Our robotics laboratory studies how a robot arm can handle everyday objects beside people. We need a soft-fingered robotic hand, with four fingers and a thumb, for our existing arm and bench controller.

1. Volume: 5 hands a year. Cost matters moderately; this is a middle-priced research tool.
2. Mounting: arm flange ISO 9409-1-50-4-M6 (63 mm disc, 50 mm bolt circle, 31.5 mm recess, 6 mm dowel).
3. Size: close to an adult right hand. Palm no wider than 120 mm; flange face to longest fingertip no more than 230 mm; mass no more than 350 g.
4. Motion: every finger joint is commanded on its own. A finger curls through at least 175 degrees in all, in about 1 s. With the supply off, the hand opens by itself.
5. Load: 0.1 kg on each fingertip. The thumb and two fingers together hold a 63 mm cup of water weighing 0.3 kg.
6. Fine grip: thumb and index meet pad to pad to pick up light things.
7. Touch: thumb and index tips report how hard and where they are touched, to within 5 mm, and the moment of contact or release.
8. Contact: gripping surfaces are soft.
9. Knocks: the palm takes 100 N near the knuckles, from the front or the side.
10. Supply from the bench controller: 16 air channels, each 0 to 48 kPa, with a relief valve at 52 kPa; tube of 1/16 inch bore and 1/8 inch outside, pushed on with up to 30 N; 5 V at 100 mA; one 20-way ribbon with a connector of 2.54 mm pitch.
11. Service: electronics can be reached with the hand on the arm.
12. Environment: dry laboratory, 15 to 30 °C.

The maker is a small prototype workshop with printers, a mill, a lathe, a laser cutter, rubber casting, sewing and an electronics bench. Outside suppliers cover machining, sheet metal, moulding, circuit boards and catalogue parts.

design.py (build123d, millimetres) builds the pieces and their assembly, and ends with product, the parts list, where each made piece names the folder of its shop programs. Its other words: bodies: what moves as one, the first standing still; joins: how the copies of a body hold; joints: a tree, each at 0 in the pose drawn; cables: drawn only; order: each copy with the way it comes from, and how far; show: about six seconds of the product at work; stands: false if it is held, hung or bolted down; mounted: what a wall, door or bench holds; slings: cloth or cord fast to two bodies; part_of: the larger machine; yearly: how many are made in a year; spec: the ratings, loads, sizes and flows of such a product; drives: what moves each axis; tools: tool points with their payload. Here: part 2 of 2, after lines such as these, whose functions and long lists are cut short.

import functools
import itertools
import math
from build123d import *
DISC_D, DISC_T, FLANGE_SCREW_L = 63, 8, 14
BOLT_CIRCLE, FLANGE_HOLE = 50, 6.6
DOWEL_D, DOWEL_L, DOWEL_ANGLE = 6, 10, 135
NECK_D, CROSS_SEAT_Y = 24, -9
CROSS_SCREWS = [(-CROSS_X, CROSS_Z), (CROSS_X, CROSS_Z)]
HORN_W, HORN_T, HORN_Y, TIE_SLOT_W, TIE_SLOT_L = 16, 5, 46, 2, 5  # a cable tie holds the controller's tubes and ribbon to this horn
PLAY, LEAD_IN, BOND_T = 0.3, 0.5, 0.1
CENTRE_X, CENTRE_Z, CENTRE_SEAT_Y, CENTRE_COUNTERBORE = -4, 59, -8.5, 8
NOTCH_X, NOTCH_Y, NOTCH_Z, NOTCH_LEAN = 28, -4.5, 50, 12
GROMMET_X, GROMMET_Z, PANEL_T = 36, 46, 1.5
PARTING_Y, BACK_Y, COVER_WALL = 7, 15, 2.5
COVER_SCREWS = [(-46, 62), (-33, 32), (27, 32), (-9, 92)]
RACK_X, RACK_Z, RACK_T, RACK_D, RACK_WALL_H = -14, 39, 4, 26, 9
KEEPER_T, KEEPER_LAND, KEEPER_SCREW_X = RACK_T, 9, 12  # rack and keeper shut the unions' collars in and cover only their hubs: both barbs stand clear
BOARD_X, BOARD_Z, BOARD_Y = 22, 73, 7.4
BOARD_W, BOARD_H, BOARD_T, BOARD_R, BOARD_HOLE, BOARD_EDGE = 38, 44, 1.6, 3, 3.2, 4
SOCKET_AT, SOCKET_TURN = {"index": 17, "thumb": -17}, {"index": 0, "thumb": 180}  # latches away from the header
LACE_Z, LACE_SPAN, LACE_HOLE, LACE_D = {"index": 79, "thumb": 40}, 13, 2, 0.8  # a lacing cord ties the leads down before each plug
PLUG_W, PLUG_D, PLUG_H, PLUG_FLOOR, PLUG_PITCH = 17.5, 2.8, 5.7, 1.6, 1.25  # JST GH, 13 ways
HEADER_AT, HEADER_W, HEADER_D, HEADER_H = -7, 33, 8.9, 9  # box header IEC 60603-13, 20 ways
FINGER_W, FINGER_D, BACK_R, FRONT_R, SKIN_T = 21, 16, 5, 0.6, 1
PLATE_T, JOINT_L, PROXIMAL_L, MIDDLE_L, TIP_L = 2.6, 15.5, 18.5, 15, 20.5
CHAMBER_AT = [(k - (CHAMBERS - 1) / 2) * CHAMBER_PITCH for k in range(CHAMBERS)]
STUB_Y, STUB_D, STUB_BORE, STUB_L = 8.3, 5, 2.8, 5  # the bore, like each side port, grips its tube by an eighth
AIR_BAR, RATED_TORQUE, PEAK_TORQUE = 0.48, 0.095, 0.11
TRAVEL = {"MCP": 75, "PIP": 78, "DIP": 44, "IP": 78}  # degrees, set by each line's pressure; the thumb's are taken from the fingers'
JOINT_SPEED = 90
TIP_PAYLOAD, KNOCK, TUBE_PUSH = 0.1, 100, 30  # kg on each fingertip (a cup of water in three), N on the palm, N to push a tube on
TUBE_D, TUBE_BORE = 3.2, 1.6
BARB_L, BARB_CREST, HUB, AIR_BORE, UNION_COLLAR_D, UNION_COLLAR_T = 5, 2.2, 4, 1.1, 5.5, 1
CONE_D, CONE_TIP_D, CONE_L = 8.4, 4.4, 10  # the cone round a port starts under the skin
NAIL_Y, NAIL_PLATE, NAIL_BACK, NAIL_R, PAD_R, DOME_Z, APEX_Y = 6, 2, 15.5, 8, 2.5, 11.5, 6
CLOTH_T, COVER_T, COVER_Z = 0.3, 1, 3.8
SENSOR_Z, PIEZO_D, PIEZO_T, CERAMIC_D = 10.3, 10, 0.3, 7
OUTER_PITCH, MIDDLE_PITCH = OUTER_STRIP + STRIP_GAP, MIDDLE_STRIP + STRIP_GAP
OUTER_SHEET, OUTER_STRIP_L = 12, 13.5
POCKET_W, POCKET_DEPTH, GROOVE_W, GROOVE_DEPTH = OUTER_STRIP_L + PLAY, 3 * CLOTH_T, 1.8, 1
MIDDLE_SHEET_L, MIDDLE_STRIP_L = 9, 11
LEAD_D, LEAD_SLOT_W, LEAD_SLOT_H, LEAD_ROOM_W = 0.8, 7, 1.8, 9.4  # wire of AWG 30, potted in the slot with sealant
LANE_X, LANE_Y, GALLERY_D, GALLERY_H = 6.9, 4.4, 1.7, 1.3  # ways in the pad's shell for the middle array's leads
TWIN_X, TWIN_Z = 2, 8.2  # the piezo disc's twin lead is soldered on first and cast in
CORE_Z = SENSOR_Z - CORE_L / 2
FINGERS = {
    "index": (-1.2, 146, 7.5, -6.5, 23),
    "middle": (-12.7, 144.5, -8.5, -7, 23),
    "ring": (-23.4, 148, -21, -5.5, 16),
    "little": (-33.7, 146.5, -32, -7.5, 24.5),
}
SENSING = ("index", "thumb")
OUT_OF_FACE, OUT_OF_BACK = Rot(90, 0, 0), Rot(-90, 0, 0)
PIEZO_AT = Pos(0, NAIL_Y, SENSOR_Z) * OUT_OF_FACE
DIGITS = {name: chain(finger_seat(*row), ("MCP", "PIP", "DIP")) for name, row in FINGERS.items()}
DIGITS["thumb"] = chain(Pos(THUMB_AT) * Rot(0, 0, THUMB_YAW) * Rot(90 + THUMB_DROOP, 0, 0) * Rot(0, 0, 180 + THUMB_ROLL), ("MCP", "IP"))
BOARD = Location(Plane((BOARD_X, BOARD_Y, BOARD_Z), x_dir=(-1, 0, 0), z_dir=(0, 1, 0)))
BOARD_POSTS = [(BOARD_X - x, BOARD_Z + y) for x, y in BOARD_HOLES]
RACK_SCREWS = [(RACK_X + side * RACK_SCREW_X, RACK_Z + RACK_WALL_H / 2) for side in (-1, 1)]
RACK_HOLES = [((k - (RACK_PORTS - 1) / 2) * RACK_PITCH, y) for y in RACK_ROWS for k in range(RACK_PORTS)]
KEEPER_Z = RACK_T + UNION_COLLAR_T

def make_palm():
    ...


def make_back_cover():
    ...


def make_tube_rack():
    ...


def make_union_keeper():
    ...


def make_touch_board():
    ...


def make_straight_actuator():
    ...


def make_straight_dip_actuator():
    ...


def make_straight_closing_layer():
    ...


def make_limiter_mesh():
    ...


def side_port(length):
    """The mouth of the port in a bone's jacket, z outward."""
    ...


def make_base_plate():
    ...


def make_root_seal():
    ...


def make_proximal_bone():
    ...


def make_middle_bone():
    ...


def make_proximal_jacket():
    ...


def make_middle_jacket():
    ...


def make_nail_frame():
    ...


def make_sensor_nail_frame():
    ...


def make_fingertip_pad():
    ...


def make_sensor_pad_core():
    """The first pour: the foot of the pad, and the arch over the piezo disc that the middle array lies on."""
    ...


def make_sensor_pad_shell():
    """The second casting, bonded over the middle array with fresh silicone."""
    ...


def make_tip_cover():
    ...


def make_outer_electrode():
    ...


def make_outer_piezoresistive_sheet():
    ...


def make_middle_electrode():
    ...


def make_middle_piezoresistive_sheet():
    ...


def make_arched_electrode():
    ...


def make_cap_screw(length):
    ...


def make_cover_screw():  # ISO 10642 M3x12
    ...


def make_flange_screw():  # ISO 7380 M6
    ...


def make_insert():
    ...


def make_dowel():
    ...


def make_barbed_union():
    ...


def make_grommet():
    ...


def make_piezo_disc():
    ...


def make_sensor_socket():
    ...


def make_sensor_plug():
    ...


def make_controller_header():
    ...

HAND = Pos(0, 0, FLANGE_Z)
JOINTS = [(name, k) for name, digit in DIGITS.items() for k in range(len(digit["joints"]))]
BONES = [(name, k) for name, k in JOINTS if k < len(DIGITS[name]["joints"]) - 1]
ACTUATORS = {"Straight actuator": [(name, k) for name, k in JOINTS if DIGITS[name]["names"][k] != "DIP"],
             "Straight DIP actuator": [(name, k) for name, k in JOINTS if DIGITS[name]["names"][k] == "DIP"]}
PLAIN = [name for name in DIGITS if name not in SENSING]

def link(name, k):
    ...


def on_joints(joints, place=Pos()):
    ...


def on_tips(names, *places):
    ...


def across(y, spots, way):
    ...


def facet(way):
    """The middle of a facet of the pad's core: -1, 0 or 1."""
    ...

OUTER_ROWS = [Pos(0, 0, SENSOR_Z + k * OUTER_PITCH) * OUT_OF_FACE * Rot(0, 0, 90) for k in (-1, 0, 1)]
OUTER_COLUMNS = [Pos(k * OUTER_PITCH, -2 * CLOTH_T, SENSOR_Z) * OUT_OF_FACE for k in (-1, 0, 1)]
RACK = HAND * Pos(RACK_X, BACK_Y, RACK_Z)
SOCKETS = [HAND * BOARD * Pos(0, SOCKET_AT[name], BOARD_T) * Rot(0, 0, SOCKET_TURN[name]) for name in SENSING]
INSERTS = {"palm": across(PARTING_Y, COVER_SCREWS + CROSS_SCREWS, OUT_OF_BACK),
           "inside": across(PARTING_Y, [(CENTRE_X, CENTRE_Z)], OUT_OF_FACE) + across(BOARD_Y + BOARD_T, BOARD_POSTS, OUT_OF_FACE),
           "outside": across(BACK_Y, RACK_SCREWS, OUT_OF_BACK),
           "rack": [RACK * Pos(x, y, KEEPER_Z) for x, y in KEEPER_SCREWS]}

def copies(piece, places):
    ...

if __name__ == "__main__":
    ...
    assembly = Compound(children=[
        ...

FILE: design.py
        HAND * Rot(0, 0, DOWEL_ANGLE) * Pos(BOLT_CIRCLE / 2, 0, -DOWEL_L / 2) * make_dowel(),  # Flange dowel-1
        *copies(make_flange_screw(), [HAND * Pos(0, side * BOLT_CIRCLE / 2, DISC_T) for side in (-1, 1)]),  # Flange screw
        HAND * make_palm(),  # Palm-1
        HAND * make_back_cover(),  # Back cover-1
        *copies(make_cap_screw(16), across(CROSS_SEAT_Y, CROSS_SCREWS, OUT_OF_FACE)),  # Neck screw
        *copies(make_cap_screw(20), across(CENTRE_SEAT_Y, [(CENTRE_X, CENTRE_Z)], OUT_OF_FACE)),  # Centre screw
        *copies(make_cover_screw(), across(BACK_Y, COVER_SCREWS, OUT_OF_BACK)),  # Cover screw
        *copies(make_cap_screw(10), across(BACK_Y + RACK_T, RACK_SCREWS, OUT_OF_BACK) + [place * Pos(0, 0, KEEPER_T) for place in INSERTS["rack"]]),  # Rack screw
        *copies(make_cap_screw(5), across(BOARD_Y, BOARD_POSTS, OUT_OF_FACE)),  # Board screw
        *copies(make_insert(), sum(INSERTS.values(), [])),  # Insert
        *copies(make_grommet(), across(NOTCH_Y, [(GROMMET_X, GROMMET_Z)], OUT_OF_FACE)),  # Grommet
        RACK * make_tube_rack(),  # Tube rack-1
        *copies(make_barbed_union(), [RACK * Pos(x, y, RACK_T) for x, y in RACK_HOLES]),  # Barbed union
        RACK * Pos(0, 0, KEEPER_Z) * make_union_keeper(),  # Union keeper-1
        HAND * BOARD * make_touch_board(),  # Touch board-1
        *copies(make_sensor_socket(), SOCKETS),  # Sensor socket
        *copies(make_sensor_plug(), [socket * Pos(0, 0, PLUG_FLOOR) for socket in SOCKETS]),  # Sensor plug
        HAND * BOARD * Pos(0, HEADER_AT, BOARD_T) * make_controller_header(),  # Controller header-1
        *copies(make_root_seal(), [HAND * digit["seat"] for digit in DIGITS.values()]),  # Root seal
        *copies(make_base_plate(), [HAND * digit["seat"] for digit in DIGITS.values()]),  # Base plate
        *copies(make_straight_actuator(), on_joints(ACTUATORS["Straight actuator"])),  # Straight actuator
        *copies(make_straight_dip_actuator(), on_joints(ACTUATORS["Straight DIP actuator"])),  # Straight DIP actuator
        *copies(make_straight_closing_layer(), on_joints(JOINTS)),  # Straight closing layer
        *copies(make_limiter_mesh(), on_joints(JOINTS, OUT_OF_FACE)),  # Limiter mesh
        *copies(make_proximal_bone(), [link(name, 0) for name in DIGITS]),  # Proximal bone
        *copies(make_proximal_jacket(), [link(name, 0) for name in DIGITS]),  # Proximal jacket
        *copies(make_middle_bone(), [link(name, 1) for name in FINGERS]),  # Middle bone
        *copies(make_middle_jacket(), [link(name, 1) for name in FINGERS]),  # Middle jacket
        *copies(make_nail_frame(), on_tips(PLAIN, Pos())),  # Nail frame
        *copies(make_fingertip_pad(), on_tips(PLAIN, Pos())),  # Fingertip pad
        *copies(make_sensor_nail_frame(), on_tips(SENSING, Pos())),  # Sensor nail frame
        *copies(make_piezo_disc(), on_tips(SENSING, PIEZO_AT)),  # Piezo disc
        *copies(make_sensor_pad_core(), on_tips(SENSING, Pos())),  # Sensor pad core
        *copies(make_middle_electrode(), on_tips(SENSING, facet(-1), facet(0), facet(1))),  # Middle electrode
        *copies(make_middle_piezoresistive_sheet(), on_tips(SENSING, Pos(0, 0, SENSOR_Z))),  # Middle piezoresistive sheet
        *copies(make_arched_electrode(), on_tips(SENSING, *[Pos(0, 0, SENSOR_Z + k * MIDDLE_PITCH / 2) for k in (-1, 1)])),  # Arched electrode
        *copies(make_sensor_pad_shell(), on_tips(SENSING, Pos())),  # Sensor pad shell
        *copies(make_outer_electrode(), on_tips(SENSING, *OUTER_ROWS, *OUTER_COLUMNS)),  # Outer electrode
        *copies(make_outer_piezoresistive_sheet(), on_tips(SENSING, Pos(0, -CLOTH_T, SENSOR_Z) * OUT_OF_FACE)),  # Outer piezoresistive sheet
        *copies(make_tip_cover(), on_tips(SENSING, Pos())),  # Fingertip cover
    ])


# ---- Product

BLACK, RED, MILKY, PINK = "#141414 plastic", "#b8261f plastic", "#dcb4ac rubber", "#dc8f8a rubber"
MADE = {
    "Adapter": ("PLA", BLACK), "Palm": ("PLA", BLACK), "Back cover": ("PLA", BLACK), "Tube rack": ("PLA", BLACK), "Union keeper": ("PLA", BLACK),
    "Touch board": ("FR4", "green plastic"),
    "Base plate": ("PLA", RED), "Proximal bone": ("PLA", RED), "Middle bone": ("PLA", RED), "Nail frame": ("PLA", RED), "Sensor nail frame": ("PLA", RED),
    "Root seal": ("silicone", MILKY), "Proximal jacket": ("silicone", PINK), "Middle jacket": ("silicone", PINK),
    "Straight actuator": ("silicone", MILKY), "Straight DIP actuator": ("silicone", MILKY), "Straight closing layer": ("silicone", MILKY),
    "Limiter mesh": ("fabric", "#dcb4ac clear"),
    "Fingertip pad": ("silicone", PINK), "Sensor pad shell": ("silicone", PINK), "Sensor pad core": ("silicone", PINK),
    # The electrodes are metal-plated cloth, and the sheets cloth whose resistance falls under pressure; both conduct
    "Outer electrode": ("fabric", "#b09a62 fabric"), "Middle electrode": ("fabric", "#b09a62 fabric"), "Arched electrode": ("fabric", "#b09a62 fabric"),
    "Outer piezoresistive sheet": ("fabric", "dark grey fabric"), "Middle piezoresistive sheet": ("fabric", "dark grey fabric"),
    "Fingertip cover": ("fabric", "black fabric"),  # elastic, with silicone brushed onto its gripping side as far as the seam
}
NYLON = {"material": "PA6", "finish": "white plastic"}
BOUGHT = {
    "Flange dowel": {"bought": f"ISO2338 {DOWEL_D}x{DOWEL_L}"},
    "Flange screw": {"bought": f"ISO7380 M6x{FLANGE_SCREW_L}", "finish": "stainless steel", "hosted": True},
    "Neck screw": {"bought": "ISO4762 M3x16", "finish": "blackened steel"},
    "Centre screw": {"bought": "ISO4762 M3x20", "finish": "blackened steel"},
    "Cover screw": {"bought": "ISO10642 M3x12", "finish": "blackened steel"},
    "Rack screw": {"bought": "ISO4762 M3x10", "finish": "blackened steel"},
    "Board screw": {"bought": "ISO4762 M3x5", "finish": "blackened steel"},
    "Insert": {"bought": "INSERT M3x4"},
    "Grommet": {"bought": "rubber grommet for a 6 mm hole, 6 x 4, 1.5 mm panel", "material": "rubber", "finish": "grey rubber", "grams": 0.2},
    "Barbed union": {"bought": "hose barb union, 1/16 inch, nylon", **NYLON, "grams": 0.1},  # hub and collar differ by maker: drill the rack to suit
    "Piezo disc": {"bought": "piezoelectric disc sensor 10 mm", "material": "brass", "finish": "brass", "grams": 0.15},  # ceramic on brass
    "Sensor socket": {"bought": "JST GH socket BM13B-GHS-TBT, 13 ways, 1 A", **NYLON, "grams": 0.4},
    "Sensor plug": {"bought": "JST GH plug GHR-13V-S, 13 ways, 1 A", **NYLON, "grams": 0.3},
    "Controller header": {"bought": "box header connector 2 x 10, 2.54 mm, keyed, 1 A", "material": "PBT-GF30", "finish": "black plastic", "grams": 2},
}

LINK_NAMES = {"MCP": "proximal phalanx", "PIP": "middle phalanx", "DIP": "fingertip", "IP": "fingertip"}
SENSOR_LAYERS = [("Sensor nail frame", 1), ("Piezo disc", 1), ("Sensor pad core", 1), ("Middle electrode", 3), ("Middle piezoresistive sheet", 1), ("Arched electrode", 2),
                 ("Sensor pad shell", 1), ("Outer electrode", 6), ("Outer piezoresistive sheet", 1), ("Fingertip cover", 1)]


def named(piece, count, first=1):
    return [f"{piece}-{first + k}" for k in range(count)]


def spot(frame, *at):
    return [round(v, 3) for v in (frame * Pos(*at)).position]


def way(frame, *along):
    return [round(v, 4) for v in ((frame * Pos(*along)).position - frame.position).normalized()]


def body(name, k):
    return f"{name} {LINK_NAMES[DIGITS[name]['names'][k]]}" if k >= 0 else "palm"


def joint_pieces(name, k):
    """A joint's actuator, closing layer and mesh."""
    kinds = ACTUATORS | {"Straight closing layer": JOINTS, "Limiter mesh": JOINTS}
    return [f"{piece}-{where.index((name, k)) + 1}" for piece, where in kinds.items() if (name, k) in where]


def port_of(name, k):
    """The side port that feeds joint k, in the link below it."""
    return link(name, k - 1) * side_port((PROXIMAL_L, MIDDLE_L)[k - 1])


def put(pieces, frame, along, travel=15):
    return {"put": [pieces] if isinstance(pieces, str) else pieces, "from": way(frame, *along), "travel": travel}


UP, DOWN, FRONT, REAR = (0, 0, 1), (0, 0, -1), (0, -1, 0), (0, 1, 0)
bodies, joins, joints, slings, drives, flows, digit_groups = {"palm": ["Adapter-1", "Palm-1"]}, [], [], [], [], [], []


def cast_on(silicone, plastic, frame):
    """A printed piece with silicone cast round it: the pieces, the join and the steps."""
    return [silicone, plastic], [[silicone, plastic, "overmould"]], [{"put": [plastic]}, put(silicone, frame, REAR)]


def sensing_tip(name):
    tip = link(name, -1)
    (nail,), (disc,), (core,), inner, (sheet,), arches, (shell,), outer, (outer_sheet,), (cover,) = layers = [
        named(piece, count, SENSING.index(name) * count + 1) for piece, count in SENSOR_LAYERS]
    held = [[disc, nail, "glue"], [core, nail, "overmould"], [shell, core, "glue"], [cover, nail, "glue"]]
    held += [[row, shell, "glue"] for row in outer[:3]]  # silicone sealant beds the array in its pocket, and cures before the cover goes on
    # Fusible interfacing holds the strips between the cells, which stay dry, and fresh silicone beds the middle array
    held += [[strip, sheet, "glue"] for strip in inner + arches] + [[strip, outer_sheet, "glue"] for strip in outer]
    steps = [{"put": [nail]}, put(disc, tip, FRONT), put(core, tip, FRONT),
             {"group": f"{name} middle array", "steps": [{"put": [sheet]}, put(inner, tip, REAR), put(arches, tip, FRONT)]},
             put(f"@{name} middle array", tip, FRONT), put(shell, tip, FRONT),
             {"group": f"{name} outer array", "steps": [{"put": [outer_sheet]}, put(outer[:3], tip, REAR), put(outer[3:], tip, FRONT)]},
             put(f"@{name} outer array", tip, FRONT), put(cover, tip, UP, 25)]
    return [core, *(piece for pieces in layers for piece in pieces if piece != core)], held, steps


def phalanx(name, k):
    """The link beyond joint k; its first piece is the silicone that the joints are bonded to, and its second the printed piece."""
    if (name, k) in BONES:
        kind, number = ("Proximal", "Middle")[k], list(DIGITS).index(name) + 1
        return cast_on(f"{kind} jacket-{number}", f"{kind} bone-{number}", link(name, k))
    if name in PLAIN:
        return cast_on(*(f"{piece}-{PLAIN.index(name) + 1}" for piece in ("Fingertip pad", "Nail frame")), link(name, k))
    return sensing_tip(name)


for number, (name, digit) in enumerate(DIGITS.items(), 1):
    (below, plate), held, steps = cast_on(f"Root seal-{number}", f"Base plate-{number}", HAND * digit["seat"])
    joins += [*held, [plate, "Palm-1", "glue"]]  # the root seal's rim is bonded to the palm too
    for k, kind in enumerate(digit["names"]):
        actuator, layer, mesh = joint_pieces(name, k)
        middle = HAND * digit["joints"][k]
        foot = middle * Pos(0, 0, -JOINT_L / 2)
        pieces, held, link_steps = phalanx(name, k)
        bodies[body(name, k)] = [*pieces, actuator, layer, mesh]
        joins += [*held, [actuator, below, "glue"], [actuator, pieces[0], "glue"], [layer, actuator, "glue"], [layer, pieces[0], "glue"],
                  [layer, mesh, "overmould"], [mesh, pieces[1], "glue"], [mesh, plate, "glue"]]  # the layer is bonded below too
        slings += [[mesh, body(name, k - 1), body(name, k)]]
        steps += [{"group": f"{name} {kind}", "steps": [{"put": [mesh]}, put(layer, middle, REAR), put(actuator, middle, REAR)]}, put(f"@{name} {kind}", foot, UP),
                  {"group": body(name, k), "steps": link_steps}, put(f"@{body(name, k)}", link(name, k), UP)]
        joints += [{"name": f"{name} {kind}", "type": "hinge", "on": body(name, k - 1), "moves": body(name, k), "at": spot(middle, 0, 0, 0),
                    "axis": way(middle, 1, 0, 0), "range": [0, TRAVEL[kind]], "flexes": actuator}]
        drives += [{"joint": f"{name} {kind}", "by": [below, actuator], "rated": RATED_TORQUE, "peak": PEAK_TORQUE, "speed": JOINT_SPEED}]
        mouth = spot(port_of(name, k), 0, 0, -1) if k else spot(foot, 0, STUB_Y, 1 - STUB_L)
        if name == "index":
            flows += [{"of": "air", "bar": AIR_BAR, "in": mouth, "out": spot(middle, 0, STUB_Y, CHAMBER_AT[-1]), "bore": AIR_BORE}]
        below, plate = pieces[:2]
    digit_groups += [{"group": name, "steps": steps}, put(f"@{name}", HAND * digit["seat"], UP, 30)]

joins += [["Flange dowel-1", "Adapter-1", "glue"], ["Grommet-1", "Palm-1", "snap"], ["Controller header-1", "Touch board-1", "solder"]]
numbers = itertools.count(1)
inserts = {where: [f"Insert-{next(numbers)}" for _ in places] for where, places in INSERTS.items()}
joins += [[insert, {"palm": "Palm-1", "rack": "Tube rack-1"}.get(where, "Back cover-1"), "press"] for where in inserts for insert in inserts[where]]  # knurled, and melted in with a hot iron
joins += [join for k in (1, 2) for join in ([f"Sensor socket-{k}", "Touch board-1", "solder"], [f"Sensor plug-{k}", f"Sensor socket-{k}", "snap"])]

# Leads and tubes go on as each digit is built, the lacing cords before the board, and six tubes through the cover's slot before it closes;
# jackets, seals, closing layers and pads are poured, not slid on
order = [
    {"put": ["Adapter-1"]}, put("Flange dowel-1", HAND, DOWN), put(named("Flange screw", 2), HAND, UP, 30),
    {"group": "hand", "steps": [
        {"put": ["Palm-1"]}, put(inserts["palm"], HAND, REAR), put("Grommet-1", HAND, FRONT), *digit_groups,
        {"group": "back", "steps": [
            {"put": ["Back cover-1"]}, put(inserts["inside"], HAND, FRONT), put(inserts["outside"], HAND, REAR),
            {"group": "board", "steps": [{"put": ["Touch board-1"]}, put([*named("Sensor socket", 2), "Controller header-1"], HAND, REAR)]},
            put("@board", HAND, FRONT, 20), put(named("Board screw", 4), HAND, FRONT)]},
        put("@back", HAND, REAR, 20), put(named("Cover screw", 4), HAND, REAR), put("Centre screw-1", HAND, FRONT, 25),
        {"group": "rack", "steps": [
            {"put": ["Tube rack-1"]}, put(inserts["rack"], HAND, UP), put(named("Barbed union", len(RACK_HOLES)), HAND, UP),
            put("Union keeper-1", HAND, UP), put(named("Rack screw", 2, 3), HAND, UP)]},
        put("@rack", HAND, REAR), put(named("Rack screw", 2), HAND, REAR), put(named("Sensor plug", 2), HAND, REAR)]},
    put("@hand", HAND, UP, 20), put(named("Neck screw", 2), HAND, FRONT, 25),
]


def pose(**curl):
    """Joint values for digits curled to the given angles from straight."""
    return {f"{name} {kind}": angle for name, angles in curl.items() for kind, angle in zip(DIGITS[name]["names"], angles)}


OPEN = pose(**{name: (0, 0, 0) for name in DIGITS})
RELAXED = pose(index=(32, 26, 0), middle=(30, 20, 4), ring=(21, 16, 11), little=(21, 16, 10), thumb=(8, 0))
PINCH = RELAXED | pose(index=(50, 58, 0), thumb=(42, 0))  # the two sensing tips meet, with 0.55 N at the working pressure
GRASP = pose(index=(28, 42, 24), middle=(28, 42, 24), ring=(65, 70, 44), little=(65, 70, 44), thumb=(10, 15))  # round a cup of 63: index and middle press 1 N each, the thumb 1.6 N

# Air lines: rack port, then the points of each tube between its two ends; each is long enough for the full curl
TUBES = {
    ("little", 0): (0, [(-41, 4, 75), (-34, 15, 70), (-32, 20, 63)]),
    ("ring", 0): (1, [(-21, 5, 83), (-22, 12, 74), (-24, 19, 65)]),
    ("middle", 0): (2, [(1, 4, 88), (-11, 8, 78), (-15, 12, 73), (-19, 20, 65)]),
    ("index", 0): (3, [(26, 5, 90), (8, 4, 83), (-3, 7, 79), (-10, 12, 74), (-14, 19, 65)]),
    ("thumb", 0): (4, [(16, -9, 40), (15, -3, 45), (11, 1, 64), (3, 4, 73), (-4, 11, 75), (-8, 20, 69)]),
    ("thumb", 1): (5, [(47, -52, 34), (51, -41, 44), (36, -22, 47), (36, -2, 46), (30, 5, 46), (17, 6, 47), (2, -5, 63), (-5, 2, 71), (-6, 16, 69)]),
    ("index", 2): (6, [(13, 3, 160), (7, 17, 146), (7, 51, 122), (5, 59, 97), (0, 28, 74)]),
    ("little", 1): (7, [(-88, 0, 90), (-89, 12, 78), (-75, 31, 76), (-52, 32, 79), (-37, 26, 68)]),
    ("little", 2): (8, [(-100, -3, 115), (-97, 10, 96), (-80, 42, 84), (-54, 55, 88), (-33, 34, 78)]),
    ("ring", 1): (9, [(-62, 7, 113), (-64, 27, 103), (-43, 42, 92), (-26, 27, 75)]),
    ("ring", 2): (10, [(-68, 4, 141), (-69, 30, 117), (-56, 58, 102), (-31, 55, 90), (-17, 28, 74)]),
    ("middle", 1): (11, [(-29, 6, 124), (-35, 27, 118), (-26, 43, 101), (-11, 27, 72)]),
    ("middle", 2): (12, [(-30, -1, 154), (-33, 27, 136), (-22, 56, 116), (-12, 59, 98), (-4, 27, 75)]),
    ("index", 1): (13, [(6, 2, 138), (0, 29, 128), (-3, 42, 103), (5, 27, 70)]),
}
# Sensor leads: conductors, colour, and the points between fingertip and lacing cord; the loop behind the palm feeds the full curl
LEADS = {
    "index": [(6, "dark grey plastic", [(40, -19.5, 187), (36, -9, 166), (29, 2, 144), (23, 12, 126), (20, 27, 112), (19, 56, 101), (19, 59, 77), (19, 28, 68)]),
              (5, "black plastic", [(39.5, -18, 188), (36, -7, 167), (30, 4, 145), (25, 14, 128), (22, 29, 115), (24, 57, 103), (24, 59, 77), (24, 28, 68)]),
              (1, "red plastic", [(43, -19, 187), (44, -10, 165), (46, 0, 140), (49, 4, 120), (51, 8, 104), (50, 19, 96), (41, 52, 93), (30, 54, 75), (27, 27, 69)]),
              (1, "black plastic", [(44, -18, 188), (44, -8, 165), (45, 2, 140), (47, 7, 121), (49, 11, 105), (48, 21, 95), (42, 53, 91), (31, 55, 74), (28, 27, 69)])],
    "thumb": [(6, "dark grey plastic", [(15, -73, 29.5), (21, -45, 29), (32, -16, 24), (41, 4, 29), (38, 24, 38), (31, 38, 42), (26, 39, 30), (25, 24, 27)]),
              (5, "black plastic", [(15, -73, 28.5), (22, -45, 28), (34, -17, 23), (43, 5, 27), (39, 26, 37), (29, 41, 42), (21, 41, 29), (20, 24, 27)]),
              (1, "red plastic", [(18, -73, 29.5), (27, -45, 32), (39, -16, 35), (45, 4, 38), (42, 24, 46), (28, 40, 46), (18, 40, 32), (17, 24, 28)]),
              (1, "black plastic", [(19, -73, 29.5), (29, -45, 33), (46, -14, 43), (50, 4, 54), (45, 24, 55), (28, 39, 48), (17, 39, 33), (16, 24, 28)])],
}


def cable(d, finish, stations):
    """A cable through (body, point, direction); where the direction is None it follows the neighbours."""
    points = [Vector(point) for _, point, _ in stations]
    runs = [Vector(), *((b - a).normalized() for a, b in zip(points, points[1:])), Vector()]
    return {"d": d, "finish": finish, "through": [[on, list(point), along or list((runs[k] + runs[k + 1]).normalized())] for k, (on, point, along) in enumerate(stations)]}


def riding(name, k, point):
    """The body that a loose point moves with: the nearest link up to link k, or the palm."""
    links = [i for i in range(k + 1) if (link(name, i).inverse() * HAND * Pos(point)).position.Z > 0]
    return body(name, max(links, default=-1))


def air_line(name, k, port, points):
    x, y = RACK_HOLES[port]
    if k:
        mouth = port_of(name, k)
        start = [(body(name, k - 1), spot(mouth, 0, 0, depth), way(mouth, *UP)) for depth in (-CONE_L, 0)]
    else:
        seat = HAND * DIGITS[name]["seat"]
        start = [("palm", spot(seat, 0, STUB_Y, depth), way(seat, *DOWN)) for depth in (0, -STUB_L)]
    loose = [(riding(name, k - 1, point), spot(HAND, *point), None) for point in points]
    return cable(TUBE_D, "clear", start + loose + [("palm", spot(RACK, x, y, KEEPER_Z + KEEPER_T + rise), list(DOWN)) for rise in (BARB_L + 1, LEAD_IN)])


def lead_ways():
    """Each lead's way inside a fingertip, from its electrode to the lead room: the outer array's six in their pocket, the middle array's five, the piezo disc's pair."""
    foot, room_x, y = SENSOR_Z - OUTER_STRIP_L / 2 + 0.3, LEAD_ROOM_W / 2 - LEAD_D, GROOVE_DEPTH / 2
    rows = []
    for side, k, lane in ((-1, 1, 1), (-1, -1, -1), (1, 0, 0)):
        x, z = side * (POCKET_W - GROOVE_W + lane * LEAD_D) / 2, SENSOR_Z + k * OUTER_PITCH
        rows += [[(x, 0, z + 0.6), *[(x, y, at) for at in (z, z - 0.6, CORE_Z, CORE_Z - 0.5)], (side * room_x, y, (NAIL_PLATE + CORE_Z + lane * LEAD_D) / 2)]]
    columns = [[(k * OUTER_PITCH, -2 * CLOTH_T, foot), (k * (room_x - LEAD_D), LEAD_D, NAIL_PLATE + 0.7 * LEAD_D)] for k in (-1, 0, 1)]
    lane_y, twin_y = (LANE_Y + NAIL_Y) / 2, NAIL_Y - PIEZO_T - LEAD_D / 2
    arches = []
    for side in (-1, 1):
        x, z = side * (LANE_X - 0.7 * LEAD_D), SENSOR_Z + side * MIDDLE_PITCH / 2
        over_strip = (facet(side) * Pos(0, CORE_Z + GALLERY_H / 2 - SENSOR_Z, GALLERY_D - LEAD_D / 2)).position
        arches += [[(x, LANE_Y + LEAD_D / 2, z), *[(x, lane_y, at) for at in (z - 1.2, CORE_Z + GALLERY_H)], (x, LANE_Y, over_strip.Z), tuple(over_strip),
                    (side * room_x, over_strip.Y, CORE_Z), (side * room_x, over_strip.Y + 1, NAIL_PLATE + LEAD_D)]]
    ends = [(facet(k) * Pos(-k * LEAD_D / 2, 0.6 - MIDDLE_STRIP_L / 2, CLOTH_T + LEAD_D / 2)).position for k in (-1, 0, 1)]
    strips = [[(x, y, z), (x, y, CORE_Z - LEAD_D / 2), (0.6 * x, y + 1, NAIL_PLATE + 1.5 * LEAD_D)] for x, y, z in ends]
    piezo = [[(TWIN_X + side * LEAD_D / 2, twin_y, z) for z in (top, CORE_Z, COVER_Z)] for side, top in ((-1, TWIN_Z - 0.5), (1, TWIN_Z - 1.5))]
    return [*rows[:2], *columns, rows[2], arches[0], *strips, arches[1], *piezo]


def sensor_leads(name):
    """Thirteen conductors, in two layers through the nail's slot and side by side under the lacing cord."""
    tip, last, plug = link(name, -1), len(DIGITS[name]["links"]) - 1, SOCKETS[SENSING.index(name)] * Pos(0, 0, PLUG_FLOOR + PLUG_H)
    side, ways, leads = math.copysign(1, way(tip, 1, 0, 0)[0]), lead_ways(), []
    for ribbon, (count, finish, points) in enumerate(LEADS[name]):
        for k in range(count):
            pin, lane = len(leads), (k - (count - 1) / 2) * LEAD_D
            x, z = ((pin - 9) * LEAD_D, NAIL_PLATE + 0.75 * LEAD_SLOT_H) if ribbon else (lane, NAIL_PLATE + 0.25 * LEAD_SLOT_H)
            inside = [(body(name, last), spot(tip, *point), None) for point in ways[pin]]
            inside += [(body(name, last), spot(tip, x, y, z), way(tip, *REAR)) for y in (NAIL_Y + 1, FINGER_D + COVER_T)]
            loose = [(riding(name, last, p), spot(HAND, p[0] + side * lane, *p[1:]), None) for p in points]
            tied_x = BOARD_X + side * (pin - 6) * LEAD_D
            tied = [("palm", spot(HAND, tied_x, BACK_Y + LEAD_D / 2, LACE_Z[name]), list(UP)), ("palm", spot(HAND, tied_x, BACK_Y + 7, BOARD_Z + SOCKET_AT[name] - 4), list(UP))]
            leads += [cable(LEAD_D, finish, inside + loose + tied + [("palm", spot(plug, (6 - pin) * PLUG_PITCH, 0, 0), way(plug, *DOWN))])]
    return leads


def lacing(name):
    """A turn of cord through the back cover and over a fingertip's leads."""
    inside, outside = BACK_Y - COVER_WALL - LACE_D / 2, BACK_Y + LEAD_D + LACE_D / 2
    turn = [(0, inside), (-1, inside), (-1, outside), (0, outside), (1, outside), (1, inside), (0, inside)]
    return cable(LACE_D, "black plastic", [("palm", spot(HAND, BOARD_X + side * LACE_SPAN / 2, y, LACE_Z[name]), None) for side, y in turn])


# Supplies, all from the bench controller, which is left out; it reads each line's pressure, and the joints have no angle sensors:
#   air, 48 kPa: one line from its own pair of 12 V valves and pressure sensor to each of the 14 unions of the tube rack, and on by a tube to each
#     actuator; the controller's relief valve (52 kPa) and stop button vent all lines
#   5 V, 50 mA: pins 1 and 2 of the controller header, for the touch board's amplifier U1
#   six row drives, 5 V in turn, 30 mA at most: header pins 15 to 20, through both sensor plugs to the rows of the outer and middle arrays
#   ten common lines, each on a 1 kilohm divider: from the arrays, through the sensor plugs, to header pins 5 to 14
#   two piezo discs: red and black leads to pins 2 and 1 of their sensor plug, biased to half the supply and buffered by U1 to header pins 3 and 4
#   the controller's 14 tubes and its ribbon are tied to the adapter's horn, with slack to the unions and the header
cables = [air_line(*joint, *route) for joint, route in TUBES.items()] + [lead for name in SENSING for lead in sensor_leads(name)] + [lacing(name) for name in SENSING]

pads = {name: f"Sensor pad shell-{SENSING.index(name) + 1}" if name in SENSING else f"Fingertip pad-{PLAIN.index(name) + 1}" for name in DIGITS}
loads = [{"on": "Palm-1", "newtons": KNOCK, "way": list(along), "at": spot(HAND, *at)} for along, at in ((REAR, (-15, -13, 85)), ((-1, 0, 0), (47, 0, 85)))]
loads += [{"on": "Tube rack-1", "newtons": TUBE_PUSH, "way": list(DOWN), "at": spot(RACK, *RACK_HOLES[-1], RACK_T)},
          {"on": "Union keeper-1", "newtons": TUBE_PUSH, "way": list(UP), "at": spot(RACK, *RACK_HOLES[0], KEEPER_Z)},
          {"on": "Adapter-1", "newtons": TUBE_PUSH, "way": list(DOWN), "at": spot(HAND, 0, HORN_Y - 1, DISC_T)}]

product = {
    "name": "Soft-fingered robotic hand",
    "yearly": 5,
    "pieces": {**{name: {"folder": name.lower().replace(" ", "_"), "material": material, "finish": finish} for name, (material, finish) in MADE.items()}, **BOUGHT},
    "bodies": bodies, "joins": joins, "joints": joints, "slings": slings, "drives": drives, "order": order, "cables": cables,
    "tools": [{"on": tip, "at": spot(link(name, -1), 0, 0, SENSOR_Z), "payload_kg": TIP_PAYLOAD} for name, tip in pads.items()],
    "show": [{"move": RELAXED, "seconds": 0.8}, {"move": PINCH, "seconds": 1.3}, {"move": RELAXED, "seconds": 0.9}, {"move": GRASP, "seconds": 1.5},
             {"move": OPEN, "seconds": 1.5}],
    "stands": False, "mounted": ["Adapter-1"], "part_of": "robot arm",
    "spec": {"grams": 293, "volts": 5, "flows": flows, "loads": loads, "mates": [["Adapter-1", f"PCD {BOLT_CIRCLE}"]]},
}
